A geoscience institute that builds its own field equipment needs a ground prototype of a lunar exploration rover. This four-wheeled vehicle drives through disused mines and analyses rock and soil with a laser spectrometer. Its scientists rehearse missions with it, by radio or from a 10 inch laptop (265 × 180 mm) that rides along. Visitors see it too, so it should look like a spacecraft.

The ground is loose and uneven, the air dusty and damp, without rain. Besides the spectrometer it carries a camera with a lamp, and two radiation probes under the belly, the longer of them 88 mm. One red button must stop all motion, and releasing it must start nothing. The laser may fire only with a key turned and its lid shut.

This is a premium research tool: function comes before cost. The institute's prototype workshop can't pay for moulds or dies, and one fitter does the assembly.

| Target | Value |
|---|---|
| Volume | 2 a year |
| Mass | 50 kg |
| Size, wheels straight | at most 1,400 × 760 × 850 mm |
| Clearance under belly and probes | at least 170 mm |
| Uneven ground | all wheels carry with two diagonal ones on 200 mm blocks |
| Slope; speed on the level | 20°; 0.4 m/s |
| Manoeuvres | turn on the spot, drive sideways |
| Peak torque of any driven axis | 25 N m |
| Spectrometer | 9 kg; its mount takes 300 N downward |
| Spot analysed | 500 to 700 mm from the window, clear of the tyres |
| Camera | at least 600 mm high; its support takes a 100 N push |
| Supply | 24 V, 150 W on average for 2.5 h |

## Design

## What the ground asks for

A first tally of pieces comes to about 57 kg, above the 50 kg target, so I size for 57 kg. Each wheel then carries 57 × 9.81 / 4 = 140 N. The worst case is a drop on to two wheels, taken as 280 N each, shock left out.

On a 20° slope with 15% rolling resistance, the push is 559 × (0.342 + 0.15 × 0.94) = 270 N. With 260 mm tyres that is 270 × 0.13 / 4 = 8.8 N m a wheel.

## Keeping four wheels down and turning on the spot

| Choice | Option | Result |
|---|---|---|
| Suspension | rigid frame | rocks on the two 200 mm blocks |
| | four sprung wheels | the body sinks and tilts with load, which moves the laser's focus |
| | **two rockers and a differential** | each rocker pitches asin(200/950) = 12.2°, the body stays level |
| Steering | skid steering | each wheel needs about 98 × 475/290 = 160 N forward with 98 N of grip (0.7 × 140), so it spins and digs in |
| | front wheels only | can't drive sideways |
| | **all four wheels** | 59° turns on the spot, 90° drives sideways |
| Spectrometer | upright at the tail, window 500 mm up | box 290 and plug 92 end at 882 mm, over the limit |
| | **tilted 44° over the tail** | about 745 mm at the plug, 630 mm along the beam from window to ground |

Wheelbase is 950 mm and track 580 mm. The spectrometer's box ends ahead of the rear axle, and its beam lands about 200 mm behind the tyres. The battery sits in the nose and balances part of the tail's weight.

## One drive for eight axes

Sixteen drives a year justify one design, not two. A frameless 60 mm motor turns a strain-wave gear, 80:1 at the wheels and 100:1 for steering. A single crossed roller bearing carries the output, so wheel loads pass from hub to leg without touching the thin gear cup.

| | Wheel | Steering |
|---|---|---|
| Need | 8.8 N m on the slope | 280 × 0.7 × 0.046 = 9.0 N m, all load at the tread's edge |
| Continuous setting | 12 N m | 12 N m |
| Motor gives, at 70% efficiency | 0.32 × 80 × 0.7 = 18 N m | 0.32 × 100 × 0.7 = 22 N m |
| Current at 25 N m, of 8 A | 7.4 A | 5.9 A |
| Gear rating | 22 N m | 24 N m |

The 25 N m peak lies above both gear ratings, so it is for short bursts only. Wheels have a spring-applied brake, 0.5 × 80 = 40 N m. Steering drives carry a multi-turn encoder on the same flange. Pins stop the steering at 95°.

The tyre's middle lies exactly under the steering axis. With an offset, the wheel's 25 / 0.13 = 192 N of push would work against the steering motor.

## Rockers, bar and post

Each rocker is a 35 × 2.5 mm tube in line with its wheels. At the pivot block's face it sees 280 N × 425 mm = 119 N m, over 1,937 mm³: 61 MPa. Bonding and pinning keep the 6061-T6 temper that welding would lose.

Each tube also has two carrying handles, loops of 25 mm webbing, so that four people can carry the rover. They go round the bare metal, because film under them would slip and tear, and glue keeps them from sliding along it. Each loop leaves about 105 mm above the tube for a gloved hand.

Inside the body, a 70 mm crank on each pivot shaft pushes a link to a bar on a vertical post. The rockers turn against each other, and the body keeps their mean pitch. If the rover lands on its front wheels, each link carries 280 × 475 / 70 = 1.9 kN and the post 3.8 kN. Where the post narrows to 15 mm, that makes about 82 N m over 331 mm³, or 248 MPa, so the post is 7075. It yields at about 500 MPa, so twice that load bends it: the shock, its sharp shoulder and the cranks' keys have to be worked out before release. A brace ties it to both side plates just below the bar. Rubber buffers end the travel at 15°, and steel pins back them up.

## Pieces for two rovers a year

Without moulds or dies, most shapes come from plate, bar and sheet. Jigs are limited to simple drilling ones.

| Pieces | Material | Process |
|---|---|---|
| Floor 4 mm, frame plates and brace 8 mm | 6061-T6 | laser, then drilled, tapped and bored |
| Drive housings, rims | 6061-T6 | turned, then drilled |
| Output hub, post | 7075-T6 | turned, then drilled |
| Steering plate, crank | 7075-T6 | milled |
| Pivot block, end block | 6061-T6 | milled |
| Wheel leg, 8 mm | 5052-H32 | laser, one bend, seats machined afterwards |
| Shells and decks, 1.5 mm | 5052-H32 | laser; shells bent; gold anodised |
| Pivot and rotor shafts | stainless 303 | turned |
| Mast base, head yoke, wheel covers | PA12 | sintered |

Bent pieces are 5052 because it takes tight bends. The drive's seat in the leg is bored after bending, so the bend's error in length doesn't shift the axle; an error in angle stays, as a slight lean of the wheel. Motors, gears, bearings, tyres, carrying handles, drive boards, battery, computer and optics are bought. Gold film, tied and taped over body, tubes and drives, gives the spacecraft look.

## Spectrometer, camera and laser safety

The laser and its beam expander are 238 mm long, which sets the 290 mm box. Laser, telescope and spectrometers stand on one 5 mm plate, whose ears rest on two brackets behind the body. Two pins hold the box while its screws are out. Wedge prisms bend the laser and range-finder beams to meet the telescope's axis on the ground. A key switch and a lid switch must both close before the controller feeds the laser. The beam then runs open to the ground and can blind: a shroud, or goggles and a barrier, must come first.

The camera tilts by hand 671 mm up on an 18 × 1.5 mm stainless tube. A 100 N push gives 100 × 161 / 296 = 54 MPa above the base.

## Cables and the stop

One cable for each corner carries power, data and enable through the hollow pivot and the tube. A 10 mm loop goes on from the steering drive to the wheel drive, so steering can't be endless. At full lock the loop bends to about 50 mm, five diameters, which is tight for a moving cable.

The stop button opens two relays in series and takes torque from every drive. Only a separate reset restarts them.

## Assembly and service

1. Build the frame with its pivot bearings, then add the shells.
2. Build each drive on its leg or steering plate, and add the wheels.
3. Bond the rockers, with the handles slipped on before the end blocks, thread their cables and push them into the body. Cranks, bar and links follow from inside, while the decks are off.
4. Fit battery and electronics, then decks, mast and spectrometer. The body's film goes on last.

A drive's board comes out under one gasketed cap, but the film there must first be opened.

## Check against the brief

| Target | Verdict |
|---|---|
| 2 a year | met: no moulds or dies |
| 50 kg | missed: about 57 kg estimated, to be weighed; 7 kg too much, see the question at the end |
| Size | met, within 1,400 × 760 × 850: about 1,250 over the cable loops, 690 over the film, about 760 with the plug's cable |
| Clearance 170 mm | met: 280 − 88 = 192 mm; the wheel drives hang lower, about 77 mm up |
| 200 mm blocks | met: 12.2° of 15° |
| 20° slope | met in torque; grip to be tested |
| 0.4 m/s | met: 37 rpm gives 0.5 m/s |
| Manoeuvres | met: ±90° |
| 25 N m peak | motor and current suffice; gears are over their rating, so the maker's peak limit must cover 25 N m or they go up a size; to be tested |
| 9 kg, 300 N | to be tested, from the plate through both brackets to the tail |
| Spot analysed | met: 630 mm, of 500 to 700, and about 200 mm behind the tyres |
| Camera | height met, 671 mm; the nylon base under 100 N to be tested |
| Supply | met: 24 × 20 / 150 = 3.2 h, nominal, for 2.5 h; 22% is left for cold and age |
| Stop, key and lid | met in the circuit; the power board's relays aren't in the model yet |
| Dust and damp | drives have seals and gaskets, body and spectrometer box still need them; to be tested |
| Radio, laptop | both aboard, the laptop on the deck; radio range in a mine to be tested |
| One fitter | not shown: a rocker goes in with wheels and drives on, so it must be weighed, and a stand added if it's too heavy |
| Cost | not costed |

There are three more weak spots, and all of them stay open. The brakes have no hand release, so a dead rover must be carried, which could injure one or two people. The handles share it among four, at 57 / 4 = 14 kg each on average. Before it goes into a mine they still have to be tried with its full weight. The loop cable's life is unproven: it needs a longer loop or a cable made for that bend. In the pivot block, less than 2 mm of metal separates the shaft's screw holes from the cable room, which must be narrowed.

The model's frame and drives are still those of the 57 kg rover. The rover's mass is for you to decide: can you accept about 57 kg, or should I redesign frame and drives to save 7 kg, at more cost and with their strength to be worked out again?

design.py (build123d, millimetres) builds the pieces and their assembly, and ends with product, the parts list, where each made piece names the folder of its shop programs. Its other words: bodies: what moves as one, the first standing still; joins: how the copies of a body hold; joints: a tree, each at 0 in the pose drawn; stops: copies that meet at the end of a range; loops: pins that close a linkage; couples: gears, screws, belts and cables; rolls: how it runs on the floor; cables: drawn only; order: each copy with the way it comes from, and how far; show: about six seconds of the product at work; along: threaded on before the wire is fixed; yearly: how many are made in a year; spec: the ratings, loads, sizes and flows of such a product; drives: what moves each axis; tools: tool points with their payload. Part 1 of 5:

FILE: design.py
"""Lunar exploration rover prototype: four steered wheels on two rockers, with a laser spectrometer at its tail.

The mast end faces -y and the rover's left is +x. Profiles of turned pieces are (diameter, z) or (diameter, z, chamfer).
"""
import math
from collections import defaultdict
from functools import cache
from random import Random
from typing import NamedTuple

from build123d import *


# ---------------------------------------------------------------- main sizes
TYRE_D, TYRE_W, TREAD_PITCHES, TREAD_DEPTH = 260, 92, 18, 4
AXLE_Z = TYRE_D / 2
HALF_TRACK, HALF_BASE = 290, 475
TURN_RADIUS = 1300
STEER_RANGE, ROCKER_RANGE, ROCKER_LIMIT = 90, 15, 17.5  # a rocker meets its buffer, and then its stop pins
FIT, BOND, PRESS, LEAD_IN = 0.03, 0.05, 0.02, 0.5  # play of a spigot and of a bonded seat, grip of a bearing's seat or a stop pin, chamfer of a bore

# ---------------------------------------------------------------- actuator, one for all eight axes; z runs from the output to the cap
HUB_Z, HUB_D, HUB_PCD, PILOT_D, PILOT_L = 17, 48, 34, 20, 7
NOSE_Z, NOSE_D, BARREL_D = 28, 86, 88
HUB_SEAL, HUB_SEAL_Z = (48, 58, 7), 29.5
ROLLER_ID, ROLLER_OD, ROLLER_W, ROLLER_Z = 40, 65, 10, 37  # crossed roller bearing
ROLLER_TOP = ROLLER_Z + ROLLER_W
MOUNT_Z, MOUNT_T, MOUNT_PCD, MOUNT_SINK = 55, 8, 76, 4.5  # the leg or the steering plate lies here
MOUNT_TOP = MOUNT_Z + MOUNT_T
DOWEL, DOWEL_SLOT_L = 4, 5  # a radial slot clocks a piece and leaves the centring to its pilot
MOUNT_PIN_ANGLE, HUB_PIN_ANGLE = 105, 90  # of the gear housing's two dowels one stands in a slot, and so does the hub's in the rim
MOUNT_GAP = 0.5  # the gear housing bears on the outer ring and stands clear of the plate, whatever its thickness
CLAMP_T, CLAMP_PCD, WASHER_T, NIP = 2.5, 35, 2, 0.15  # the hub's seat is shorter than the narrowest inner ring, 9.88
CUP_Z, CUP_L, CUP_D, CUP_BOSS_D, CUP_BOSS_T, CUP_BORE, CUP_PCD = 50, 21.4, 43, 27.2, 3.6, 11, 19  # strain wave set 17
CUP_SEAT_D, CUP_PIN, CUP_PIN_PCD = 26, 3, 21  # the cup stands on a turned boss of the hub, on six M5 and two diamond pins
CUP_PIN_L, CUP_PIN_SINK, CUP_PIN_ANGLE = 10, 6.5, 30
DIAMOND_SHANK, DIAMOND = 6, (2.2, 4.6)  # their heads are relieved to a rhombus and bear only along the pin circle, so that the pilot alone centres the cup
SPLINE_Z, SPLINE_D, SPLINE_W, SPLINE_PCD = CUP_Z + CUP_L, 60, 6.5, 54
WAVE_L, WAVE_BORE, WAVE_FLAT = 11.1, 8, 3.5
JOINT_Z = 75  # gear housing meets motor housing
MOTOR_BEARING, LOW_BEARING_Z, HIGH_BEARING_Z = (10, 19, 5), 84.5, 108  # 6800
WAVE_SPRING = (15, 18.7, 0.8)  # as fitted: it takes up the shaft's end play while the upper bearing's weak retaining compound sets
STATOR_Z, STATOR_OD, STATOR_ID, STACK, ROTOR_BORE = 95, 60, 43, 10, 33
BASE_Z, BASE_T, GASKET_T, GASKET_GAP = 112, 5, 1, 0.85
BASE_TOP = BASE_Z + BASE_T
CAP_TOP, CAP_R, LOBE_X, LOBE_R, CAP_WALL, CAP_ROOF, CAP_SINK = 141, 49, 46, 44, 2.5, 2, 3.5
CAP_SCREWS = [(-44, 0), (20, 42), (20, -42), (85, 0)]
BRAKE_D, BRAKE_L, BRAKE_PCD, BRAKE_FLANGE, BRAKE_FLAT = 56, 14, 50, 3, 4.3
ENCODER_D, ENCODER_L = 40, 11  # on a steering motor it takes the brake's place and flange
SHAFT_END, MAGNET_D, MAGNET_T, MAGNET_SINK = 131.5, 6, 2.5, 1
STANDOFF_L, BOARD_T, DRIVE_POSTS = 18, 1.6, [(-33, 0), (44, 20), (44, -20)]
LEAD_SLOT_X = 29  # the stator's leads rise through the base here
SOCKET_X, SOCKET_Y, PLUG_DROP, PLUG_REACH = 64, 13, 26, 14  # M12 connectors under the lobe
STOP_PIN, STOP_R, STOP_ANGLE = 6, 37, 75.5  # the pins meet 95 degrees from straight ahead
FEED_ANGLE, LOOP_ANGLE = 105, 55  # how the outlets of the angled plugs are turned from the lobe's direction

# ---------------------------------------------------------------- wheel and corner; x points inboard from the steering axis
BEAD_D, RIM_W, RIM_D, RIM_WALL, RIM_SPLIT, RIM_WEB = 100, 62, 125, 3, 8, 4  # seat of a 4 inch tyre
BEAD_FREE, BEAD_FREE_W = 97.5, 66  # the tyre is stretched on to its seat, bonded, and squeezed between the flanges
HUB_FACE = 13  # from the tyre's middle
DISH = HUB_Z - HUB_FACE
LEG_X = MOUNT_Z - DISH
RIM_FACE = RIM_W / 2 + RIM_WALL
COVER_D, COVER_RISE, SPOKES, HUB_CAP_D, HUB_CAP_T = 117, 9, 6, 50, 2
LEG_TOP, LEG_W, LEG_DISC_R, LEG_BEND_R = 274, 96, 52, 12
STEER_Z = LEG_TOP - HUB_Z  # where the steering actuator's origin lies
ARM_D, ARM_WALL, ARM_Z = 35, 2.5, 283
END_W, END_NEAR, END_FAR, END_LOW, END_BEVEL, END_PIN_Y = 48, 100, 146, 259, 10, 111  # the block on the tube's end
END_TOP = STEER_Z + MOUNT_Z
END_SCREWS = [(x, y) for x in (-16, 16) for y in (107, 139)]
PLATE_ROOT, PLATE_T, PLATE_STEP_Y = 84, 12, 28  # the steering plate's arm is thicker than its seat
BUNG_L, FEED_D, FEED_RISE = 6, 7, 8  # the feed leaves the tube's end through a bung, above the cross pin
HANDLE_W, HANDLE_T, HANDLE_RISE, HANDLE_R = 25, 2, 90, 35  # a webbing loop on each half of a rocker tube, with room for a gloved hand

# ---------------------------------------------------------------- gold film, wrapped by hand and tied
FILM_T, CREASES, TIE_W, TIE_T = 0.3, 28, 4.8, 1.3  # the film is 0.05 thick, and is drawn thicker
NECK, NECK_Z, WAIST, WAIST_Z = (44.6, 50, 33), 106, (43.5, 1, 43.5), 35  # where a tie draws it in, under the cap and round the bearing housing
CAP_ROWS = [(NECK_Z - 3, *NECK, 0), (NECK_Z + 3, *NECK, 0), (BASE_Z - 0.6, CAP_R + 1.6, LOBE_X, LOBE_R + 1.6, 1.5),
            (128, CAP_R + 1.6, LOBE_X, LOBE_R + 1.6, 2.5), (CAP_TOP, CAP_R + 1.2, LOBE_X, LOBE_R + 1.2, 0.5)]  # z along the actuator, radius, lobe's x, lobe's radius, depth of creases
DRUM_ROWS = [(NOSE_Z + 1, 45, 1, 45, 3), (WAIST_Z - 3, *WAIST, 0), (WAIST_Z + 3, *WAIST, 0), (47, 46, 18, 44, 5), (61, 48, 33, 43, 6), (76, 49, 43, 42, 6), (92, 48, 46, 42, 6), *CAP_ROWS]
POD_ROWS = [(69, 45.2, 1, 45.2, 1), (76, 45.2, 42, 36, 3), (86, 45.2, 45, 38, 5), (96, 45.2, 46, 38, 5), *CAP_ROWS]
KNUCKLE_ROWS = [(24, -40, 60, 300, 354, 10, 1), (48, -42, 66, 298, 353, 12, 3), (72, -39, 52, 284, 346, 13, 5), (97, -32, 35, 254, 340, 13, 4), (122, -29, 29, 254, 335, 9, 4),
                (149, -28, 28, 255, 331, 8, 3), (166, -22, 22, 261, 310, 20, 5), (182, -20, 20, 263, 304, 19, 4), (196, -19, 19, 264, 302, 18, 0)]  # y, x from, x to, z from, z to, corner, depth of creases
ARM_ROWS, ARM_CREASE = 12, 1.5
FILM_OFF, FILM_OVER, FILM_HEM, FILM_LAP, WRINKLE = 2.3, 1.8, 15, 10, 1  # on the body it rides over the screw heads of sides and deck, and is taped under the belly

# ---------------------------------------------------------------- body
BODY_X, REAR_Y, FRONT_Y, SEAM_Y, CUT_X, CUT_Y, BELLY_Z, DECK_Z = 235, 175, -355, -165, 85, 68, 280, 462
SKIN, SKIN_BEND_R, SEAM_GAP = 1.5, 2, 0.5
DECK_SEAM_Y, LAP_W = -172, 18  # the decks meet over a strip that is bonded under the rear one
FLOOR_T, FRAME_T, POST_W = 4, 8, 12
FLOOR_Z, FRAME_TOP, INNER_X = BELLY_Z + FLOOR_T, DECK_Z - SKIN, BODY_X - SKIN
SIDE_X = INNER_X - FRAME_T  # inner face of a side plate
SIDE_FROM, SIDE_TO, BULKHEAD_Y, REAR_PLATE_Y = -188, 171, -158, REAR_Y - SKIN - FRAME_T / 2
SHELL_SCREW_Z, SHELL_SCREW_Y = (310, 434), (-177, 158)
SIDE_FLOOR_Y, SIDE_DECK_Y, CROSS_FLOOR_X, CROSS_DECK_X = (-165, -62, 62, 150), (-178, -130, 25, 150), (-180, -60, 60, 180), (-100, 100)
POSTS = [((x * 135, FRONT_Y + SKIN + POST_W / 2), (0, -1, 0)) for x in (-1, 1)] + [((x * (INNER_X - POST_W / 2), -270), (x, 0, 0)) for x in (-1, 1)]  # middle, and the way to the shell
LAMP_X, LAMP_Z, LAMP_D = (-78, -50, -22), 420, 12
STOP_AT, METER_AT, SWITCH_AT = (-18, 438), (102, 434), (-11, 396)  # y and z on the right side
RADIO_AT, CHARGE_AT, AERIAL_PITCH = (-29, 432), (-11, 398), 42  # y and z on the left side
METER, SWITCH, RADIO = (36, 20), (78, 52), (62, 30)
METER_PITCH, SWITCH_PITCH, RADIO_PITCH = 24, 58, 44
STOP_NUT_ROOM, RESET_AT, RESET_D = 30, (205, -60), 12  # room for a socket spanner in the side plate, and the reset button on the deck
SWITCH_ENTRY, SMALL_ENTRY, ENTRY_L = 22, 8, 4  # their insulating collars reach through the shell
GLANDS = [(140, 150), (-135, 120)]  # where the leads go through the deck
LEAD_HOLE = 10
CLIPS, CLIP_T = {"battery": (-165, 10), "stop": (30, 5), "charge": (120, 5)}, 1.2  # x and size, under the mast rail
DETECTOR_AT, DETECTOR_PCD, CAMERA_AT, CAMERA_PITCH = (103, -297), 92, (-22, -297), 84
PROBE_AT, PROBE_D, PROBE_L, PROBE_PCD = (-150, -300), 46, 88, 64  # the orange can under the nose
BATTERY, BATTERY_Y, BAY_T, STRAP_PITCH, STRAP_W, STRAP_FOOT = (220, 140, 85), -250, 2, 90, 20, 22
PAD_L, PAD_T, PAD_GAP = 200, 3, 2  # foam between strap and battery
STRAP_SCREWS = [(x * (BATTERY[0] / 2 + 16), y * STRAP_PITCH / 2) for x in (-1, 1) for y in (-1, 1)]
POWER_BOARD, POWER_Y = (210, 116), -85
POWER_POSTS = [(x, y) for x in (-100, 0, 100) for y in (-53, 53)]
POWER_PLUGS = {"computer": (-78, 40), "rear right": (-46, 40), "front right": (-18, 40), "instrument": (8, 40), "front left": (34, 40), "rear left": (62, 40),
               "battery": (-87, -26), "safety relay": (55, -50), "meter": (-72, -51),  # where each cable plugs in
               **{name: (-99, 2 + 10 * k) for k, name in enumerate(("lamp 1", "lamp 2", "lamp 3", "head", "radio"))}}
SAFETY_AT, SAFETY, SAFETY_FEET = (170, -125), (80, 45, 60), [(-30, 0), (30, 0)]  # the safety relay
COMPUTER_Y, COMPUTER_FEET = 32, [(x, y) for x in (-37.5, 37.5) for y in (-37.5, 37.5)]  # VESA 75
INERTIAL_AT, INERTIAL_FEET = (-170, -122), [(-15, 0), (15, 0)]

# ---------------------------------------------------------------- rocker pivot; z runs outboard from the body's middle, y is up
PIVOT_Z, BLOCK_L = 322, 100
BLOCK_IN, BLOCK_LOW = 240, 256
BLOCK_OUTLINE = [(BLOCK_IN, 286), (254, BLOCK_LOW), (312, BLOCK_LOW), (312, 307), (276, 354), (BLOCK_IN, 354)]
BLOCK_POCKET_X, BLOCK_POCKET, BLOCK_POCKET_TOP = 273, (22, 80, 9), 335  # cable room
BLOCK_THROAT, POCKET_LID, POCKET_LID_T = 28, (34, 98, 4), 2  # its way to the shaft, and its cover
POCKET_SCREWS = [(x, y) for x in (-12.5, 12.5) for y in (-44.5, 44.5)]
ARM_WINDOW, ARM_WINDOW_Z = (70, 18), 4
PIVOT_BEARING, PIVOT_SPAN, PIVOT_SEAL, PIVOT_BORE = (30, 55, 13), 60, (35, 47, 5), 18  # 6006
SPIGOT_D, SPIGOT_L, SEAL_LIP_D = 62, 2, 40  # the housing is centred in the side plate's stepped bore, behind the seal
OUTER_BEARING = SIDE_X + SPIGOT_L - PIVOT_BEARING[2]
INNER_BEARING = OUTER_BEARING - PIVOT_SPAN
FLANGE_D, FLANGE_T, FLANGE_PCD, FLANGE_SINK = 58, 8, 46, 5
HOUSING_D, HOUSING_FLANGE, HOUSING_FLAT, HOUSING_T, HOUSING_SCREWS = 63, 96, 36, 9, [(x, y) for x in (-30, 30) for y in (-29, 29)]
LIMIT_PIN, LIMIT_R, LIMIT_OUT, PIVOT_OPENING = (10, 30), 41, 13.5, (96, 40, 8)  # two pins in the block run in slots of the side plate
ROD_END_H, BALL_W, BALL_D, M8_WASHER, LINK_ROD = 36, 12, 16, 1.6, 76
LINK_X, LINK_L, CRANK_R, CRANK_T, CRANK_WING, CRANK_HEEL, CRANK_BOSS = 122, 120, 70, 12, 59, 8, 7
CRANK_Z = LINK_X + BALL_W / 2 + M8_WASHER
PIVOT_END, KEY, KEY_Z, KEY_SINK = 120, (8, 7, 20), 142, 4  # key DIN 6885 A
BUFFERS = [(x * (CRANK_Z + CRANK_T / 2), y * 55) for x in (-1, 1) for y in (-1, 1)]
ANGLE_READER_X, READER_PITCH, READER_H = -(CRANK_Z + CRANK_T + CRANK_BOSS / 2), 22, 7
BAR_T, BAR_HUB, BAR_SPAN, BAR_BEARING, BAR_POST_D, BAR_POST_PCD = 16, (40, 45), 43, (15, 32, 9), 26, 48  # 6002; the links pull midway between the two
CIRCLIP_T, CIRCLIP_W, CIRCLIP_LUG, CIRCLIP_GROOVE, BAR_BEARING_Z = 1.2, 3.2, 5.4, (33.7, 1.3), 4  # DIN 472, 32 x 1.2, under the bar's lower bearing
BRACE_Z, BRACE_W, BRACE_FRONT, BRACE_BACK, BRACE_SCREW_Y = 359, 60, 41, 140, (48, 110, 130)  # ties the post to both pivots
BRACE_KNEE, BRACE_FORK, BRACE_BLEND = 110, 128, 60
BAR_Z = PIVOT_Z + CRANK_R - BALL_W / 2 - M8_WASHER - BAR_T

# ---------------------------------------------------------------- instrument; y runs down its top from the ridge, z out of its top
RIDGE, TILT, BOX_W, BOX_L, BOX_H = (0, 201, 701), 44, 360, 290, 145
BAR_W, BENCH_T, REVEAL, SCREW_IN = 12, 5, 4.5, 8  # frame bars, optical plate, bare edge beside each panel, screw line
FRAME_X, BENCH_TOP = BOX_W / 2 - SKIN, BENCH_T - BOX_H
RAIL_L = 2 * (FRAME_X - BAR_W)
RAIL_SCREW_X, SIDE_SCREW_Y, TOP_SCREW_Y, CORNER_SCREW_IN = [57 * k for k in range(-2, 3)], (40, 145, 250), (72, 145, 218), 13
EAR_X, EAR_R, EAR_Y = 191, 11, (13, 147, 275)
TELESCOPE_AT, LASER_AT, RANGER_AT = (-88, -86), (-14, -108), (-22, -60)  # x and z of the three apertures
WINDOWS = [(TELESCOPE_AT, 60, 48), (LASER_AT, 26, 24), (RANGER_AT, 26, 28)]  # middle, clear diameter, radius of the bezel
WEDGE_D, LASER_WEDGE, RANGER_WEDGE = 32, 15, 13.5  # their windows bend both beams to meet the telescope's axis on the ground 630 away
LID_SWITCH_Y, LID_SWITCH_PITCH, LID_SWITCH_T = 67, 18, 6
WINDOW_T, BEZEL_T, BEZEL_SCREWS = 2, 4, [(-128, -86), (-60, -114), (-60, -58)]
PORT_Y, PORT_W, PORT_D, PORT_T, PORT_PITCH, FILTER_T = 88, 80, 64, 2, 66, 4
KEY_SWITCH_AT, EMISSION_AT, PLUG_AT, PLUG_PITCH = (184, -30), (-95, 262), (125, -42), (70, 32)
BARREL_OD, BARREL_FROM, BARREL_TO, LENS_D, LENS_SEAT = 58, 130, 270, 50, 12
STAND_Y, STAND_T, STAND_W, STAND_PITCH = (160, 245), 10, 72, 50
LASER_Y, LASER_FEET = 130, [(x, y) for x in (-18, 18) for y in (-70, 70)]
SPECTROMETERS, SPECTROMETER_FEET = [(x, 215) for x in (55, 93, 131)], [(0, -32), (0, 32)]
CONTROLLER_AT, CONTROLLER_FEET = (95, 95), [(-40, -30), (40, 30)]

# ---------------------------------------------------------------- cradle, mast and laptop
BACK_X, BACK_Z, BACK_T, BACK_SLOTS, BACK_SLOT_Z = (130, 228), (285, 502), 6, ((138, 152), (194, 214)), (325, 428)
BACK_SCREWS = [(x, z) for x in (143, 204) for z in (302, 444)]
GUSSET_X, GUSSET_T, GUSSET_SCREW_Z, GUSSET_RIM = 167, 10, (318, 470), 20
SEAT_X, SEAT_Y, SEAT_T, SEAT_SCREW_Y = (150, 210), (130, 292), 6, (176, 246)
SEAT_MIDDLE = sum(SEAT_Y) / 2
SEAT_PIN, SEAT_PIN_X, SEAT_PIN_PLAY = 6, 158, 0.3  # the instrument hangs on two pins, 10 proud, while its screws are out
MAST_BASE_Y, MAST_Y, MAST_D, MAST_FOOT = -124, -138, 18, 14
MAST_LOW, MAST_HIGH, MAST_WALL = ((180, 80), (160, 68), 32), ((66, 80), (46, 64), 48), 3  # foot, top and height of the base's two steps
MAST_SCREW_X, MAST_SCREW_Y = (-58, 0, 58), MAST_BASE_Y - BULKHEAD_Y
MAST_PAD, MAST_CHANNEL, MAST_BOSS = 13, 6.5, 12  # each screw stands on a pad, at the foot of a channel in the sloping side
MAST_SCREWS = [(x, s * MAST_SCREW_Y) for x in MAST_SCREW_X for s in (-1, 1)]
MAST_RIB, MAST_RAIL_Y, MAST_RAIL_Z = 4, MAST_BASE_Y + MAST_SCREW_Y, FRAME_TOP - POST_W / 2  # the base is screwed to the bulkhead and to this rail
HEAD_Z, HEAD_W, HEAD_L, HEAD_R, HEAD_AXIS, HEAD_FLOOR, CHEEK_T, CHEEK_PLATE_T, HEAD_SOCKET = 628, 58, 74, 35, 43, 15, 8, 2, 11
CHEEK_SCREWS = [(-26, 8), (0, 8), (26, 8), (-26, 43), (26, 43), (0, 69)]
COLLAR_D, COLLAR_L = 22, 23
HEAD_UP, HEAD_DOWN, TILT_PIN_R, TILT_PIN_PLAY = 20, 30, 17, 0.5  # a screw's head in the camera runs in a slot of the yoke
TILT_AXLE, TILT_AXLE_L, TILT_HOLE, YOKE_HOLE = 4, 11, 4.3, 4.7  # shoulder screws bear in the cheek plates and pass clear through the nylon
FRICTION_D, FRICTION_GAP = 24, 0.8  # rubber washers, 1 thick when free, keep the tilt
LAPTOP, LAPTOP_AT, LID_T, LID_ANGLE = (265, 180, 18), (40, 46), 6, 44
SIGN, SIGN_X, SIGN_Y, SIGN_LEAN, SIGN_T, SIGN_FOOT = (210, 140), 65, -40.5, 18, 1.5, 20

UP, DOWN = (0, 0, 1), (0, 0, -1)
FOOT, HEAD = (Align.CENTER, Align.CENTER, Align.MIN), (Align.CENTER, Align.CENTER, Align.MAX)
PITCH = {2.5: 0.45, 3: 0.5, 4: 0.7, 5: 0.8, 6: 1, 8: 1.25, 16: 1.5}
CLEAR = {3: 3.4, 4: 4.5, 5: 5.5, 6: 6.6, 8: 9}
PANEL_NUTS = {(12, 1): (15, 2.5), (16, 1): (19, 2.5), (16, 1.5): (19, 2.8), (19, 1): (22, 2.5)}  # thread: across flats and height
SMA = (6.35, 0.706)  # 1/4-36
SUNK_HEAD, CAP_HEAD = {3: 6.72, 4: 8.96, 5: 11.2}, {3: 6, 4: 7.5, 5: 9}  # ISO 10642 heads, and counterbores for ISO 4762


# ================================================================ features
class Holes(NamedTuple):
    """A pattern of like holes. d is the finished size, a thread's major diameter."""
    points: list
    along: tuple
    d: float
    depth: float
    kind: str = "drill"  # drill, tap, ream, or flat for a flat floor
    blind: bool = False
    countersink: float = 0
    counterbore: tuple = ()


def tapped(m, points, along, depth, blind=False):
    return Holes(points, along, m, depth, "tap", blind)


def reamed(d, points, along, depth, blind=False):
    return Holes(points, along, d, depth, "ream", blind)


def clearance(m, points, along, depth, sunk=False, bored=0):
    return Holes(points, along, CLEAR[m], depth, countersink=SUNK_HEAD[m] + 0.2 if sunk else 0, counterbore=(CAP_HEAD[m], bored) if bored else ())


def pilot_hole(holes):
    """Diameter and depth of what is drilled before tapping or reaming."""
    if holes.kind == "tap":
        return round(holes.d - PITCH[holes.d], 1), holes.depth + 2 * PITCH[holes.d] * holes.blind
    if holes.kind == "ream":
        return round(holes.d - 0.2, 1), holes.depth + holes.blind
    return holes.d, holes.depth


def drill(table):
    for holes in table:
        with Locations(*[Plane(p, z_dir=-Vector(holes.along)) for p in holes.points]):
            Cylinder(holes.d / 2, holes.depth, align=HEAD, mode=Mode.SUBTRACT)
            if holes.blind and holes.kind in ("tap", "ream"):
                d, depth = pilot_hole(holes)
                Cylinder(d / 2, depth, align=HEAD, mode=Mode.SUBTRACT)
            if holes.countersink:
                Cone(0, holes.countersink / 2, holes.countersink / 2, align=HEAD, mode=Mode.SUBTRACT)
            if holes.counterbore:
                Cylinder(holes.counterbore[0] / 2, holes.counterbore[1], align=HEAD, mode=Mode.SUBTRACT)


def lead_in(d, at, way=UP, size=LEAD_IN):
    """The chamfer at the mouth of a bore that opens that way."""
    with Locations(Plane(at, z_dir=way)):
        Cone(d / 2 - 2 * size, d / 2 + size, 3 * size, align=HEAD, mode=Mode.SUBTRACT)


def polar(r, angle):
    return r * math.cos(math.radians(angle)), r * math.sin(math.radians(angle))


def circle_of(pcd, count, start=0):
    return [polar(pcd / 2, start + k * 360 / count) for k in range(count)]


def level(points, z, shift=(0, 0)):
    return [(x + shift[0], y + shift[1], z) for x, y in points]


def pair(middle, pitch):
    return [(middle[0] + s * pitch / 2, middle[1]) for s in (-1, 1)]


def chamfered(profile):
    """The (radius, z) corners of a turned profile."""
    corners, out = [Vector(p[0] / 2, p[1]) for p in profile], []
    for k, (p, at) in enumerate(zip(profile, corners)):
        sides = (corners[k - 1], corners[(k + 1) % len(corners)])
        out += [at + (side - at).normalized() * p[2] for side in sides] if len(p) > 2 else [at]
    return [(v.X, v.Y) for v in out]


def turn(profile, mode=Mode.ADD):
    with BuildSketch(Plane.XZ) as half:
        Polygon(*chamfered(profile), align=None)
    revolve(half.sketch, Axis.Z, mode=mode)


def tube(bore, d, low, high, edge=0.3):
    return [(bore, low, edge), (d, low, edge), (d, high, edge), (bore, high, edge)]


def rise(sketch, low, high, mode=Mode.ADD):
    extrude(Plane.XY.offset(low) * sketch, high - low, dir=UP, mode=mode)


def rod(d, low, high, at=(0, 0), mode=Mode.ADD):
    with Locations((*at, low)):
        Cylinder(d / 2, high - low, align=FOOT, mode=mode)


def block(xs, ys, zs, mode=Mode.ADD):
    with Locations((sum(xs) / 2, sum(ys) / 2, sum(zs) / 2)):
        Box(xs[1] - xs[0], ys[1] - ys[0], zs[1] - zs[0], mode=mode)


def about(size):
    return -size / 2, size / 2


def pane(xs, ys, corner, mode=Mode.ADD):
    with Locations((sum(xs) / 2, sum(ys) / 2)):
        RectangleRounded(xs[1] - xs[0], ys[1] - ys[0], corner, mode=mode)


def pierce(d, points):
    with Locations(*points):
        Circle(d / 2, mode=Mode.SUBTRACT)


def egg(r, lobe_x, lobe_r):
    """Two circles and the tangents between them."""
    angle = math.degrees(math.acos((r - lobe_r) / lobe_x))
    (ax, ay), (bx, by) = polar(r, angle), polar(lobe_r, angle)
    with BuildSketch() as shape:
        with BuildLine():
            ThreePointArc((ax, ay), (-r, 0), (ax, -ay))
            Line((ax, -ay), (lobe_x + bx, -by))
            ThreePointArc((lobe_x + bx, -by), (lobe_x + lobe_r, 0), (lobe_x + bx, by))
            Line((lobe_x + bx, by), (ax, ay))
        make_face()
    return shape.sketch


def kinks(sketch):
    """The corners of a sketch at which its outline isn't smooth."""
    def ways(v):
        return [e.tangent_at(k) for e in sketch.edges() for k in (0, 1) if (e.position_at(k) - Vector(v)).length < 1e-4]
    return [v for v in sketch.vertices() if len(w := ways(v)) == 2 and w[0].cross(w[1]).length > 0.02]


def bent_strip(points, thickness, radius):
    """Section of a bent sheet whose middle line runs through the points."""
    with BuildSketch() as strip:
        with BuildLine() as line:
            FilletPolyline(*points, radius=radius + thickness / 2)
        trace(line.line, thickness)
    return strip.sketch


def mirrored(table):
    return [holes._replace(points=[(-x, y, z) for x, y, z in holes.points]) for holes in table]


def plate(outline, thickness, holes=(), seat=None):
    """A flat piece: its outline, cut from plate, the holes that are drilled afterwards, and the diameter and middle of a bored seat."""
    with BuildPart() as part:
        rise(outline, 0, thickness)
        drill(holes)
        if seat:
            lead_in(seat[0], (*seat[1], thickness))
    return part.part


# ================================================================ actuator
MOUNT_SCREWS, PLATE_SCREWS, TIE_SCREWS, MOUNT_DOWELS = circle_of(MOUNT_PCD, 6), circle_of(MOUNT_PCD, 6, 30), circle_of(MOUNT_PCD, 4, 45), circle_of(MOUNT_PCD, 2, MOUNT_PIN_ANGLE)
HUB_SCREWS, HUB_DOWEL = circle_of(HUB_PCD, 6), [polar(HUB_PCD / 2, HUB_PIN_ANGLE)]
CUP_SCREWS, CUP_DOWELS, CLAMP_SCREWS = circle_of(CUP_PCD, 6), circle_of(CUP_PIN_PCD, 2, CUP_PIN_ANGLE), circle_of(CLAMP_PCD, 6, 30)
SPLINE_SCREWS, BRAKE_SCREWS = circle_of(SPLINE_PCD, 12), circle_of(BRAKE_PCD, 3, 60)
STOP_PINS = [polar(STOP_R, s * STOP_ANGLE) for s in (-1, 1)]
SOCKETS = [(SOCKET_X, s * SOCKET_Y) for s in (-1, 1)]

BEARING_HOUSING = [(HUB_D + 4, NOSE_Z), (NOSE_D, NOSE_Z, 0.5), (NOSE_D, MOUNT_Z, 0.5), (ROLLER_OD, MOUNT_Z, 0.8), (ROLLER_OD, ROLLER_Z),
                   (HUB_SEAL[1], ROLLER_Z, 0.5), (HUB_SEAL[1], HUB_SEAL_Z), (HUB_D + 4, HUB_SEAL_Z)]
BEARING_HOUSING_HOLES = [clearance(4, level(MOUNT_SCREWS + PLATE_SCREWS, NOSE_Z), UP, MOUNT_Z - NOSE_Z + 1, bored=MOUNT_SINK),
                         reamed(STOP_PIN - PRESS, level(STOP_PINS, NOSE_Z), UP, 7, blind=True)]


def make_bearing_housing():
    with BuildPart() as housing:
        turn(BEARING_HOUSING)
        drill(BEARING_HOUSING_HOLES)
    return housing.part


OUTPUT_HUB = [(0, HUB_Z - PILOT_L), (PILOT_D - FIT, HUB_Z - PILOT_L, 0.8), (PILOT_D - FIT, HUB_Z), (HUB_D, HUB_Z, 0.5), (HUB_D, ROLLER_Z, 0.8), (ROLLER_ID, ROLLER_Z),
              (ROLLER_ID, ROLLER_TOP - NIP, 0.5), (CUP_SEAT_D, ROLLER_TOP - NIP), (CUP_SEAT_D, CUP_Z), (CUP_BORE - FIT, CUP_Z), (CUP_BORE - FIT, CUP_Z + 3, 0.5), (0, CUP_Z + 3)]
OUTPUT_HUB_HOLES = [tapped(5, level(HUB_SCREWS, HUB_Z), UP, 13.5, blind=True), reamed(DOWEL, level(HUB_DOWEL, HUB_Z), UP, 8, blind=True),
                    tapped(4, [(0, 0, HUB_Z - PILOT_L)], UP, 10, blind=True), tapped(3, level(CLAMP_SCREWS, ROLLER_TOP - NIP), DOWN, 8.5, blind=True),
                    tapped(5, level(CUP_SCREWS, CUP_Z), DOWN, 12, blind=True), reamed(CUP_PIN, level(CUP_DOWELS, CUP_Z), DOWN, 7, blind=True)]


def make_output_hub():
    with BuildPart() as hub:
        turn(OUTPUT_HUB)
        drill(OUTPUT_HUB_HOLES)
    return hub.part


CLAMP_HOLES = [clearance(3, level(CLAMP_SCREWS, CLAMP_T), DOWN, CLAMP_T, sunk=True)]


def ring_outline(bore, d):
    with BuildSketch() as ring:
        Circle(d / 2)
        pierce(bore, [(0, 0)])
    return ring.sketch


def bearing_clamp_outline():
    return ring_outline(CUP_SEAT_D + 0.4, HUB_D)


def make_bearing_clamp():
    return plate(bearing_clamp_outline(), CLAMP_T, CLAMP_HOLES)


def make_flexspline_washer():
    with BuildSketch() as disc:
        Circle(CUP_BOSS_D / 2)
        pierce(CLEAR[5], CUP_SCREWS)
    return plate(disc.sketch, WASHER_T)


GEAR_FLANGE_Z = MOUNT_TOP + MOUNT_GAP
GEAR_HOUSING = [(HUB_D + 8, ROLLER_TOP), (ROLLER_OD - FIT, ROLLER_TOP, 0.8), (ROLLER_OD - FIT, GEAR_FLANGE_Z), (BARREL_D, GEAR_FLANGE_Z, 0.5), (BARREL_D, JOINT_Z, 0.5),
                (SPLINE_D, JOINT_Z, 0.5), (SPLINE_D, SPLINE_Z), (CUP_D + 3, SPLINE_Z, 0.3), (CUP_D + 3, SPLINE_Z - 10), (HUB_D + 8, SPLINE_Z - 10)]
GEAR_HOUSING_HOLES = [tapped(4, level(MOUNT_SCREWS + TIE_SCREWS, JOINT_Z), DOWN, JOINT_Z - GEAR_FLANGE_Z), tapped(3, level(SPLINE_SCREWS, SPLINE_Z), DOWN, 6.5, blind=True),
                      reamed(DOWEL, level(MOUNT_DOWELS, JOINT_Z), DOWN, JOINT_Z - GEAR_FLANGE_Z)]


def make_gear_housing():
    with BuildPart() as housing:
        turn(GEAR_HOUSING)
        drill(GEAR_HOUSING_HOLES)
    return housing.part


LOW_BEARING_TOP, MOTOR_SEAT = LOW_BEARING_Z + MOTOR_BEARING[2], MOTOR_BEARING[1] + 0.02  # the outer ring slides in, with retaining compound
MOTOR_HOUSING = [(SPLINE_D, JOINT_Z, 0.5), (BARREL_D, JOINT_Z, 0.5), (BARREL_D, BASE_Z, 0.5), (STATOR_OD + BOND, BASE_Z, 0.3), (STATOR_OD + BOND, STATOR_Z),
                 (STATOR_OD - 2, STATOR_Z), (STATOR_OD - 2, LOW_BEARING_TOP), (MOTOR_SEAT, LOW_BEARING_TOP, 0.3), (MOTOR_SEAT, LOW_BEARING_Z),
                 (MOTOR_BEARING[1] - 2.5, LOW_BEARING_Z), (MOTOR_BEARING[1] - 2.5, LOW_BEARING_Z - 1.5), (SPLINE_D, LOW_BEARING_Z - 1.5)]
MOTOR_HOUSING_HOLES = [clearance(4, level(TIE_SCREWS, BASE_Z), DOWN, BASE_Z - JOINT_Z),
                       Holes(level([p for start in (-22, 0, 22) for p in circle_of(74, 4, start)], BASE_Z), DOWN, 10, BASE_Z - JOINT_Z)]  # these only save weight


def make_motor_housing():
    with BuildPart() as housing:
        turn(MOTOR_HOUSING)
        drill(MOTOR_HOUSING_HOLES)
    return housing.part


WAVE_TOP, ROTOR_Z, ROTOR_TOP, SHAFT_LOW = SPLINE_Z + WAVE_L, STATOR_Z - 2, STATOR_Z + STACK + 2, SPLINE_Z + 0.2
JOURNAL = MOTOR_BEARING[0] + 0.004  # k5
ROTOR_SHAFT = [(0, SHAFT_LOW), (WAVE_BORE - 0.01, SHAFT_LOW, 0.3), (WAVE_BORE - 0.01, WAVE_TOP), (JOURNAL, WAVE_TOP, 0.3), (JOURNAL, LOW_BEARING_TOP),
               (12.5, LOW_BEARING_TOP), (12.5, ROTOR_Z - 2), (ROTOR_BORE + 3, ROTOR_Z - 2), (ROTOR_BORE + 3, ROTOR_Z), (ROTOR_BORE - BOND, ROTOR_Z), (ROTOR_BORE - BOND, ROTOR_TOP - 4, 0.5),
               (12.5, ROTOR_TOP - 4), (12.5, HIGH_BEARING_Z), (JOURNAL, HIGH_BEARING_Z), (JOURNAL, SHAFT_END, 0.3), (0, SHAFT_END)]
ROTOR_SHAFT_HOLES = [tapped(3, [(0, 0, SHAFT_LOW)], UP, 8, blind=True), Holes([(0, 0, SHAFT_END)], DOWN, MAGNET_D + BOND, MAGNET_SINK, "flat", True)]
ROTOR_FLATS = [(WAVE_FLAT - FIT, (SHAFT_LOW, WAVE_TOP)), (BRAKE_FLAT - FIT, (BASE_TOP, SHAFT_END))]  # they drive the wave generator and the hub of brake or encoder


def make_rotor_shaft():
    with BuildPart() as shaft:
        turn(ROTOR_SHAFT)
        for x, zs in ROTOR_FLATS:
            block((x, 6), about(12), zs, Mode.SUBTRACT)
        drill(ROTOR_SHAFT_HOLES)
    return shaft.part


BASE_PILOT_Z, BASE_BOSS_D, LEAD_SLOT = BASE_Z - 1, 26, (14, 7)
UPPER_SEAT, UPPER_SEAT_L = MOTOR_BEARING[1] + FIT, MOTOR_BEARING[2] + WAVE_SPRING[2]
MOTOR_BASE_HOLES = [clearance(4, level(TIE_SCREWS, BASE_Z), UP, BASE_T), tapped(3, level(CAP_SCREWS + DRIVE_POSTS, BASE_Z), UP, BASE_T),
                    tapped(3, level(BRAKE_SCREWS, BASE_PILOT_Z), UP, BASE_TOP - BASE_PILOT_Z), tapped(16, level(SOCKETS, BASE_Z), UP, BASE_T),
                    Holes([(0, 0, HIGH_BEARING_Z)], UP, MOTOR_BEARING[1] - 3, BASE_TOP - HIGH_BEARING_Z)]


def cap_outline(inset=0):
    return egg(CAP_R - inset, LOBE_X, LOBE_R - inset)


def slot(middle, length, width, angle=0):
    with BuildSketch() as shape:
        with Locations(middle):
            SlotOverall(length, width, rotation=angle)
    return shape.sketch


def make_motor_base():
    with BuildPart() as base:
        rise(cap_outline(), BASE_Z, BASE_TOP)
        rod(STATOR_OD, BASE_PILOT_Z, BASE_Z)
        rod(BASE_BOSS_D, HIGH_BEARING_Z, BASE_PILOT_Z)
        rod(UPPER_SEAT, HIGH_BEARING_Z, HIGH_BEARING_Z + UPPER_SEAT_L, mode=Mode.SUBTRACT)
        lead_in(UPPER_SEAT, (0, 0, HIGH_BEARING_Z), DOWN)
        rise(slot((LEAD_SLOT_X, 0), *LEAD_SLOT), BASE_PILOT_Z, BASE_TOP, Mode.SUBTRACT)
        drill(MOTOR_BASE_HOLES)
    return base.part


def cap_room(wall=CAP_WALL):
    with BuildSketch() as room:
        add(cap_outline(wall))
        pierce(9, CAP_SCREWS)
        fillet(kinks(room), 5.5)
    return room.sketch


CAP_Z = BASE_TOP + GASKET_GAP
CAP_EDGE = 1
MOTOR_CAP_HOLES = [clearance(3, level(CAP_SCREWS, CAP_TOP), DOWN, CAP_TOP - CAP_Z, bored=CAP_SINK)]


def make_motor_cap():
    with BuildPart() as cap:
        rise(cap_outline(), CAP_Z, CAP_TOP)
        chamfer(cap.edges().group_by(Axis.Z)[-1], CAP_EDGE)
        rise(cap_room(), CAP_Z, CAP_TOP - CAP_ROOF, Mode.SUBTRACT)
        drill(MOTOR_CAP_HOLES)
    return cap.part


def cap_gasket_outline():
    with BuildSketch() as gasket:
        add(cap_outline())
        add(cap_room(4), mode=Mode.SUBTRACT)
        pierce(CLEAR[3], CAP_SCREWS)
    return gasket.sketch


def make_cap_gasket():
    return plate(cap_gasket_outline(), GASKET_T)


# ================================================================ wheel
RIM_SEAT, RIM_WELL = BEAD_D, BEAD_D - 2 * RIM_WALL
INNER_RIM = [(PILOT_D, RIM_SPLIT, 0.3), (RIM_SEAT, RIM_SPLIT, 0.8), (RIM_SEAT, RIM_W / 2), (RIM_D, RIM_W / 2, 0.8), (RIM_D, RIM_FACE, 0.8), (RIM_WELL, RIM_FACE, 1),
             (RIM_WELL, HUB_FACE), (PILOT_D, HUB_FACE, 0.5)]
OUTER_RIM = [(RIM_WELL, -RIM_FACE, 1), (RIM_D, -RIM_FACE, 0.8), (RIM_D, -RIM_W / 2, 0.8), (RIM_SEAT, -RIM_W / 2), (RIM_SEAT, RIM_SPLIT, 0.8), (PILOT_D, RIM_SPLIT, 0.3),
             (PILOT_D, RIM_SPLIT - RIM_WEB, 0.3), (RIM_WELL, RIM_SPLIT - RIM_WEB)]
INNER_RIM_HOLES = [clearance(5, level(HUB_SCREWS, RIM_SPLIT), UP, HUB_FACE - RIM_SPLIT)]
OUTER_RIM_HOLES = [clearance(5, level(HUB_SCREWS, RIM_SPLIT), DOWN, RIM_WEB)]


def rim_slot():
    return slot(HUB_DOWEL[0], DOWEL_SLOT_L, DOWEL + FIT, HUB_PIN_ANGLE)


def make_inner_rim():
    with BuildPart() as rim:
        turn(INNER_RIM)
        rise(rim_slot(), RIM_SPLIT, HUB_FACE, Mode.SUBTRACT)
        drill(INNER_RIM_HOLES)
    return rim.part


def make_outer_rim():
    with BuildPart() as rim:
        turn(OUTER_RIM)
        drill(OUTER_RIM_HOLES)
    return rim.part


COVER_FACE, COVER_SEAT = -RIM_FACE - COVER_RISE, HUB_FACE - PILOT_L - 4


def make_wheel_cover():
    stem = HUB_FACE - PILOT_L
    with BuildPart() as cover:
        turn([(9, COVER_FACE), (HUB_CAP_D + 2, COVER_FACE), (COVER_D, -RIM_FACE - 2), (COVER_D, -RIM_FACE), (COVER_D - 14, -RIM_FACE), (HUB_CAP_D, COVER_FACE + 2.5),
              (15, COVER_FACE + 2.5), (15, stem, 0.5), (CLEAR[4], stem), (CLEAR[4], COVER_SEAT), (9, COVER_SEAT)])
        with BuildSketch(Plane.XY.offset(COVER_FACE)):
            with PolarLocations(41, SPOKES, 15):
                RectangleRounded(28, 10, 2)
        extrude(amount=COVER_RISE, mode=Mode.SUBTRACT)
    return cover.part


def hub_cap_outline():
    with BuildSketch() as disc:
        Circle(HUB_CAP_D / 2)
    return disc.sketch


def make_hub_cap():
    return plate(hub_cap_outline(), HUB_CAP_T)


# ================================================================ corner
LEG_UNDER, LEG_BEND_X = LEG_TOP - MOUNT_T, LEG_X - LEG_BEND_R
LEG_BEND_Z = LEG_UNDER - LEG_BEND_R
LEG_TOP_HOLES = [Holes([(0, 0, LEG_TOP)], DOWN, PILOT_D, MOUNT_T, "ream", countersink=PILOT_D + 2 * LEAD_IN),
                 reamed(DOWEL, level(HUB_DOWEL, LEG_UNDER), UP, MOUNT_T), reamed(STOP_PIN - PRESS, [(-STOP_R, 0, LEG_UNDER)], UP, MOUNT_T),
                 clearance(5, level(HUB_SCREWS, LEG_UNDER), UP, MOUNT_T, sunk=True)]
MOUNT_HOLES = [clearance(4, level(MOUNT_SCREWS, MOUNT_T), DOWN, MOUNT_T), tapped(4, level(PLATE_SCREWS, MOUNT_T), DOWN, MOUNT_T), reamed(DOWEL, level(MOUNT_DOWELS[:1], MOUNT_T), DOWN, MOUNT_T)]
LEG_WEB_HOLES = [holes._replace(points=[(LEG_X + z, -y, AXLE_Z + x) for x, y, z in holes.points], along=(-1, 0, 0)) for holes in MOUNT_HOLES]
LEG_WEB = Plane((LEG_X, 0, AXLE_Z), x_dir=UP, z_dir=(1, 0, 0))


def dowel_slot():
    return slot(MOUNT_DOWELS[1], DOWEL_SLOT_L, DOWEL + FIT, MOUNT_PIN_ANGLE)


def leg_top_outline():
    with BuildSketch() as top:
        Circle(LEG_DISC_R)
        Rectangle(LEG_BEND_X, LEG_W, align=(Align.MIN, Align.CENTER))
        with Locations((LEG_BEND_X, 0)):
            Rectangle(LEG_W, LEG_W, align=(Align.MIN, Align.CENTER), mode=Mode.SUBTRACT)
    return top.sketch


def make_wheel_leg():
    with BuildPart() as leg:
        rise(leg_top_outline(), LEG_UNDER, LEG_TOP)
        with BuildSketch(Plane.XZ):
            with Locations((LEG_BEND_X, LEG_BEND_Z)):
                Circle(LEG_BEND_R + MOUNT_T)
                Circle(LEG_BEND_R, mode=Mode.SUBTRACT)
                Rectangle(LEG_W, LEG_W, align=Align.MIN, mode=Mode.INTERSECT)
        extrude(amount=LEG_W / 2, both=True)
        with BuildSketch(Plane.YZ.offset(LEG_X)):
            with Locations((0, AXLE_Z)):
                Rectangle(LEG_W, LEG_BEND_Z - AXLE_Z, align=(Align.CENTER, Align.MIN))
                Circle(LEG_W / 2)
                Circle(ROLLER_OD / 2, mode=Mode.SUBTRACT)
        extrude(amount=MOUNT_T)
        lead_in(ROLLER_OD, (LEG_X + MOUNT_T, 0, AXLE_Z), (1, 0, 0))
        extrude(LEG_WEB * dowel_slot(), MOUNT_T, dir=LEG_WEB.z_dir, mode=Mode.SUBTRACT)
        drill(LEG_TOP_HOLES + LEG_WEB_HOLES)
    return leg.part


STEERING_PLATE_HOLES = MOUNT_HOLES + [clearance(5, level(END_SCREWS, PLATE_T), DOWN, PLATE_T)]


def steering_plate_outline():
    with BuildSketch() as shape:
        Circle(BARREL_D / 2)
        Polygon((PLATE_ROOT / 2, 0), (END_W / 2, END_FAR), (-END_W / 2, END_FAR), (-PLATE_ROOT / 2, 0), align=None)
        fillet([v for v in kinks(shape) if v.Y < END_FAR / 2], 12)
        fillet(kinks(shape), 5)
    return shape.sketch


def steering_plate_seat():
    """What is milled down for the gear housing."""
    with BuildSketch() as seat:
        pane(about(BARREL_D + 20), (-BARREL_D / 2 - 10, PLATE_STEP_Y), 10)
        Circle(BARREL_D / 2 + 1)
    return seat.sketch


def make_steering_plate():
    with BuildPart() as arm:
        rise(steering_plate_outline(), 0, PLATE_T)
        rise(steering_plate_seat(), MOUNT_T, PLATE_T, Mode.SUBTRACT)
        rod(ROLLER_OD, 0, MOUNT_T, mode=Mode.SUBTRACT)
        lead_in(ROLLER_OD, (0, 0, MOUNT_T))
        rise(dowel_slot(), 0, MOUNT_T, Mode.SUBTRACT)
        drill(STEERING_PLATE_HOLES)
    return arm.part


ARM_SEAT = ARM_D + 2 * BOND
END_OUTLINE = [(END_BEVEL - END_W / 2, END_LOW), (END_W / 2 - END_BEVEL, END_LOW), (END_W / 2, END_LOW + END_BEVEL), (END_W / 2, END_TOP), (-END_W / 2, END_TOP), (-END_W / 2, END_LOW + END_BEVEL)]
END_BLOCK_HOLES = [tapped(5, level(END_SCREWS, END_TOP), DOWN, 14.5, blind=True), reamed(6, [(END_W / 2, END_PIN_Y, ARM_Z)], (-1, 0, 0), END_W)]


def polygon(points):
    with BuildSketch() as shape:
        Polygon(*points, align=None)
    return shape.sketch


def tube_seat(x, ys):
    """The bore that the rocker tube is bonded in, with a lead-in at each end."""
    drill([Holes([(x, ys[0], ARM_Z)], (0, 1, 0), ARM_SEAT, ys[1] - ys[0])])
    for y, way in zip(ys, (-1, 1)):
        lead_in(ARM_SEAT, (x, y, ARM_Z), (0, way, 0))


def make_end_block():
    with BuildPart() as end:
        extrude(Plane.XZ.offset(-END_NEAR) * polygon(END_OUTLINE), END_FAR - END_NEAR, dir=(0, 1, 0))
        tube_seat(0, (END_NEAR, END_FAR))
        drill(END_BLOCK_HOLES)
    return end.part


# ================================================================ rocker and differential
ARM_HALF = HALF_BASE - END_NEAR
ROCKER_TUBE_HOLES = [Holes([(ARM_D / 2, s * (HALF_BASE - END_PIN_Y), 0) for s in (-1, 1)], (-1, 0, 0), 6.1, ARM_D), Holes([(0, 0, ARM_D / 2)], DOWN, 6.1, ARM_D)]


def arm_window():
    return slot((0, ARM_WINDOW_Z), *ARM_WINDOW)


def make_rocker_tube():
    with BuildPart() as arm:
        with BuildSketch(Plane.XZ):
            Circle(ARM_D / 2)
            Circle(ARM_D / 2 - ARM_WALL, mode=Mode.SUBTRACT)
        extrude(amount=ARM_HALF, both=True)
        extrude(Plane.YZ * arm_window(), ARM_D, dir=(-1, 0, 0), mode=Mode.SUBTRACT)
        drill(ROCKER_TUBE_HOLES)
    return arm.part


FLANGE_SCREWS, FLANGE_DOWEL, FLANGE_FACE = circle_of(FLANGE_PCD, 6), [polar(FLANGE_PCD / 2, 90)], BLOCK_IN + FLANGE_T
PIVOT_BLOCK_HOLES = [tapped(5, [(FLANGE_FACE, y, PIVOT_Z + z) for y, z in FLANGE_SCREWS], (1, 0, 0), 10.5, blind=True),
                     reamed(4, [(FLANGE_FACE, y, PIVOT_Z + z) for y, z in FLANGE_DOWEL], (1, 0, 0), 7, blind=True),
                     Holes([(FLANGE_FACE, 0, PIVOT_Z)], (1, 0, 0), BLOCK_THROAT, BLOCK_POCKET_X - FLANGE_FACE, "flat", True),
                     reamed(LIMIT_PIN[0] - PRESS, [(BLOCK_IN, s * LIMIT_R, PIVOT_Z) for s in (-1, 1)], (1, 0, 0), LIMIT_PIN[1] - LIMIT_OUT + 0.5, blind=True),
                     reamed(6, [(HALF_TRACK, 0, BLOCK_LOW)], UP, 51, blind=True), tapped(3, level(POCKET_SCREWS, BLOCK_LOW, (BLOCK_POCKET_X, 0)), UP, 6, blind=True)]


def block_pocket():
    with BuildSketch() as pocket:
        with Locations((BLOCK_POCKET_X, 0)):
            RectangleRounded(*BLOCK_POCKET)
    return pocket.sketch


def make_pivot_block():
    with BuildPart() as pivot:
        extrude(Plane.XZ * polygon(BLOCK_OUTLINE), BLOCK_L / 2, both=True)
        tube_seat(HALF_TRACK, about(BLOCK_L))
        with Locations(Location((BLOCK_IN, 0, PIVOT_Z), (0, 90, 0))):
            Cylinder(FLANGE_D / 2, FLANGE_T, align=FOOT, mode=Mode.SUBTRACT)
        lead_in(FLANGE_D, (BLOCK_IN, 0, PIVOT_Z), (-1, 0, 0))
        rise(block_pocket(), BLOCK_LOW, BLOCK_POCKET_TOP, Mode.SUBTRACT)
        drill(PIVOT_BLOCK_HOLES)
    return pivot.part

def pocket_lid_outline(opening=False):
    with BuildSketch() as lid:
        RectangleRounded(*POCKET_LID)
        pierce(CLEAR[3], POCKET_SCREWS)
        if opening:
            RectangleRounded(*BLOCK_POCKET, mode=Mode.SUBTRACT)
    return lid.sketch


def make_pocket_cover():
    return plate(pocket_lid_outline(), POCKET_LID_T)


def make_pocket_gasket():
    return plate(pocket_lid_outline(True), GASKET_T)


PIVOT_JOURNAL, PIVOT_SHOULDER = PIVOT_BEARING[0] - 0.01, SIDE_X + SPIGOT_L  # g6
THREAD_RELIEF = (PIVOT_BEARING[0] - 2.2, CRANK_Z - 1, CRANK_Z + 2)  # diameter, from, to: behind the M30 x 1.5 thread
PIVOT_SHAFT = [(PIVOT_BORE, PIVOT_END, 1), (PIVOT_JOURNAL, PIVOT_END, 1), (PIVOT_JOURNAL, PIVOT_SHOULDER), (PIVOT_SEAL[0], PIVOT_SHOULDER, 0.8), (PIVOT_SEAL[0], BLOCK_IN),
               (FLANGE_D - FIT, BLOCK_IN, 0.3), (FLANGE_D - FIT, FLANGE_FACE, 0.5), (PIVOT_BORE, FLANGE_FACE, 1)]
PIVOT_SHAFT_HOLES = [clearance(5, level(FLANGE_SCREWS, BLOCK_IN), UP, FLANGE_T, bored=FLANGE_SINK), reamed(4, level(FLANGE_DOWEL, BLOCK_IN), UP, FLANGE_T)]
KEY_FLOOR = PIVOT_BEARING[0] / 2 - KEY_SINK


def key_outline():
    return slot((0, KEY_Z), KEY[2], KEY[0], 90)


def make_pivot_shaft():
    with BuildPart() as shaft:
        turn(PIVOT_SHAFT)
        d, low, high = THREAD_RELIEF
        turn([(d, low), (d + 4, low), (d + 4, high), (d, high)], Mode.SUBTRACT)
        extrude(Plane.XZ.offset(-KEY_FLOOR) * key_outline(), KEY[1], dir=(0, 1, 0), mode=Mode.SUBTRACT)
        drill(PIVOT_SHAFT_HOLES)
    return shaft.part


SPIGOT_END = PIVOT_SHOULDER - 0.2
PIVOT_HOUSING = [(PIVOT_BEARING[1] - 6, INNER_BEARING - 3), (HOUSING_D, INNER_BEARING - 3, 0.5), (HOUSING_D, SIDE_X - HOUSING_T), (HOUSING_FLANGE, SIDE_X - HOUSING_T, 0.5),
                 (HOUSING_FLANGE, SIDE_X, 0.5), (SPIGOT_D - FIT, SIDE_X), (SPIGOT_D - FIT, SPIGOT_END, 0.3),
                 (PIVOT_BEARING[1] - PRESS, SPIGOT_END, 0.5), (PIVOT_BEARING[1] - PRESS, INNER_BEARING), (PIVOT_BEARING[1] - 6, INNER_BEARING)]
PIVOT_HOUSING_HOLES = [clearance(6, level(HOUSING_SCREWS, SIDE_X), DOWN, HOUSING_T)]


def make_pivot_housing():
    with BuildPart() as housing:
        turn(PIVOT_HOUSING)
        block(about(2 * HOUSING_FLANGE), about(2 * HOUSING_FLAT), (0, SPIGOT_END), Mode.INTERSECT)
        drill(PIVOT_HOUSING_HOLES)
    return housing.part


def spacer(bearing, d, low, high):
    """A tube between two inner rings, with a collar that keeps it near the axis until the shaft is in."""
    bore, collar, middle = bearing[0] + 0.2, bearing[1] - 0.6, (low + high) / 2
    return [(bore, low, 0.5), (d, low, 0.3), (d, middle - 1.5), (collar, middle - 1.5, 0.3), (collar, middle + 1.5, 0.3), (d, middle + 1.5), (d, high, 0.3), (bore, high, 0.5)]


BEARING_SPACER = spacer(PIVOT_BEARING, 36, INNER_BEARING + PIVOT_BEARING[2], OUTER_BEARING)


def make_bearing_spacer():
    with BuildPart() as sleeve:
        turn(BEARING_SPACER)
    return sleeve.part


CRANK_STEPS = [(HUB_D, CRANK_Z + CRANK_T, CRANK_Z + CRANK_T + CRANK_BOSS), (42, CRANK_Z + CRANK_T + CRANK_BOSS, INNER_BEARING)]  # the encoder's seat, the bearing's shoulder
CRANK_BORE, KEYWAY_TOP = PIVOT_BEARING[0] + 0.02, KEY_FLOOR + KEY[1] + 0.3
CRANK_HOLES = [tapped(8, [(0, CRANK_R, CRANK_Z + CRANK_T)], DOWN, CRANK_T)]


def crank_outline():
    with BuildSketch() as shape:
        add(egg(26, CRANK_R, 11).rotate(Axis.Z, 90))
        Polygon((-CRANK_WING, -CRANK_HEEL), (CRANK_WING, -CRANK_HEEL), (CRANK_WING, 3), (0, 22), (-CRANK_WING, 3), align=None)
        fillet([v for v in kinks(shape) if abs(v.X) < CRANK_WING - 1], 7)
    return shape.sketch


def make_crank():
    with BuildPart() as crank:
        rise(crank_outline(), CRANK_Z, CRANK_Z + CRANK_T)
        for d, low, high in CRANK_STEPS:
            rod(d, low, high)
        rod(CRANK_BORE, CRANK_Z, INNER_BEARING, mode=Mode.SUBTRACT)
        lead_in(CRANK_BORE, (0, 0, INNER_BEARING))
        lead_in(CRANK_BORE, (0, 0, CRANK_Z), DOWN)
        block(about(KEY[0]), (0, KEYWAY_TOP), (CRANK_Z, INNER_BEARING), Mode.SUBTRACT)
        drill(CRANK_HOLES)
    return crank.part


BAR_SEAT = BAR_BEARING[1] - PRESS / 2
BAR_HOLES = [tapped(8, level(pair((0, 0), 2 * LINK_X), 0), UP, BAR_T), Holes([(0, 0, 0)], UP, BAR_BEARING[1] - 4, BAR_HUB[1], "flat")]
CIRCLIP_Z = BAR_BEARING_Z - CIRCLIP_GROOVE[1]


def bar_outline():
    with BuildSketch() as shape:
        for angle in (0, 180):
            add(egg(BAR_BEARING[1] / 2 + 7, LINK_X, 9).rotate(Axis.Z, angle))
    return shape.sketch


def make_differential_bar():
    with BuildPart() as bar:
        rise(bar_outline(), 0, BAR_T)
        rod(BAR_HUB[0], BAR_T, BAR_HUB[1])
        rod(BAR_SEAT, 0, BAR_SPAN, mode=Mode.SUBTRACT)
        rod(CIRCLIP_GROOVE[0], CIRCLIP_Z, BAR_BEARING_Z, mode=Mode.SUBTRACT)
        lead_in(BAR_SEAT, (0, 0, 0), DOWN)
        drill(BAR_HOLES)
    return bar.part


BAR_SPACER = spacer(BAR_BEARING, 19, BAR_BEARING_Z + BAR_BEARING[2], BAR_SPAN - BAR_BEARING[2])


def make_bar_spacer():
    with BuildPart() as sleeve:
        turn(BAR_SPACER)
    return sleeve.part


POST_H = BAR_Z - FLOOR_Z
POST_TOP, POST_PIN = POST_H + BAR_SPAN - 0.3, BAR_BEARING[0] - 0.01  # g6: the inner rings slide on, and the washer clamps them
BAR_POST = [(0, 0), (62, 0, 0.5), (62, 8, 0.5), (BAR_POST_D - FIT, 8), (BAR_POST_D - FIT, POST_H - 1, 0.5), (19, POST_H - 1), (19, POST_H + BAR_BEARING_Z),
            (POST_PIN, POST_H + BAR_BEARING_Z), (POST_PIN, POST_TOP, 0.5), (0, POST_TOP)]
BAR_POST_SCREWS = circle_of(BAR_POST_PCD, 4, 45)
BAR_POST_HOLES = [tapped(5, level(BAR_POST_SCREWS, 0), UP, 8), tapped(6, [(0, 0, POST_TOP)], DOWN, 12, blind=True)]


def make_bar_post():
    with BuildPart() as post:
        turn(BAR_POST)
        drill(BAR_POST_HOLES)
    return post.part


BRACE_HOLES = [tapped(4, [(s * SIDE_X, y, FRAME_T / 2) for y in BRACE_SCREW_Y], (-s, 0, 0), 9.5, blind=True) for s in (-1, 1)]
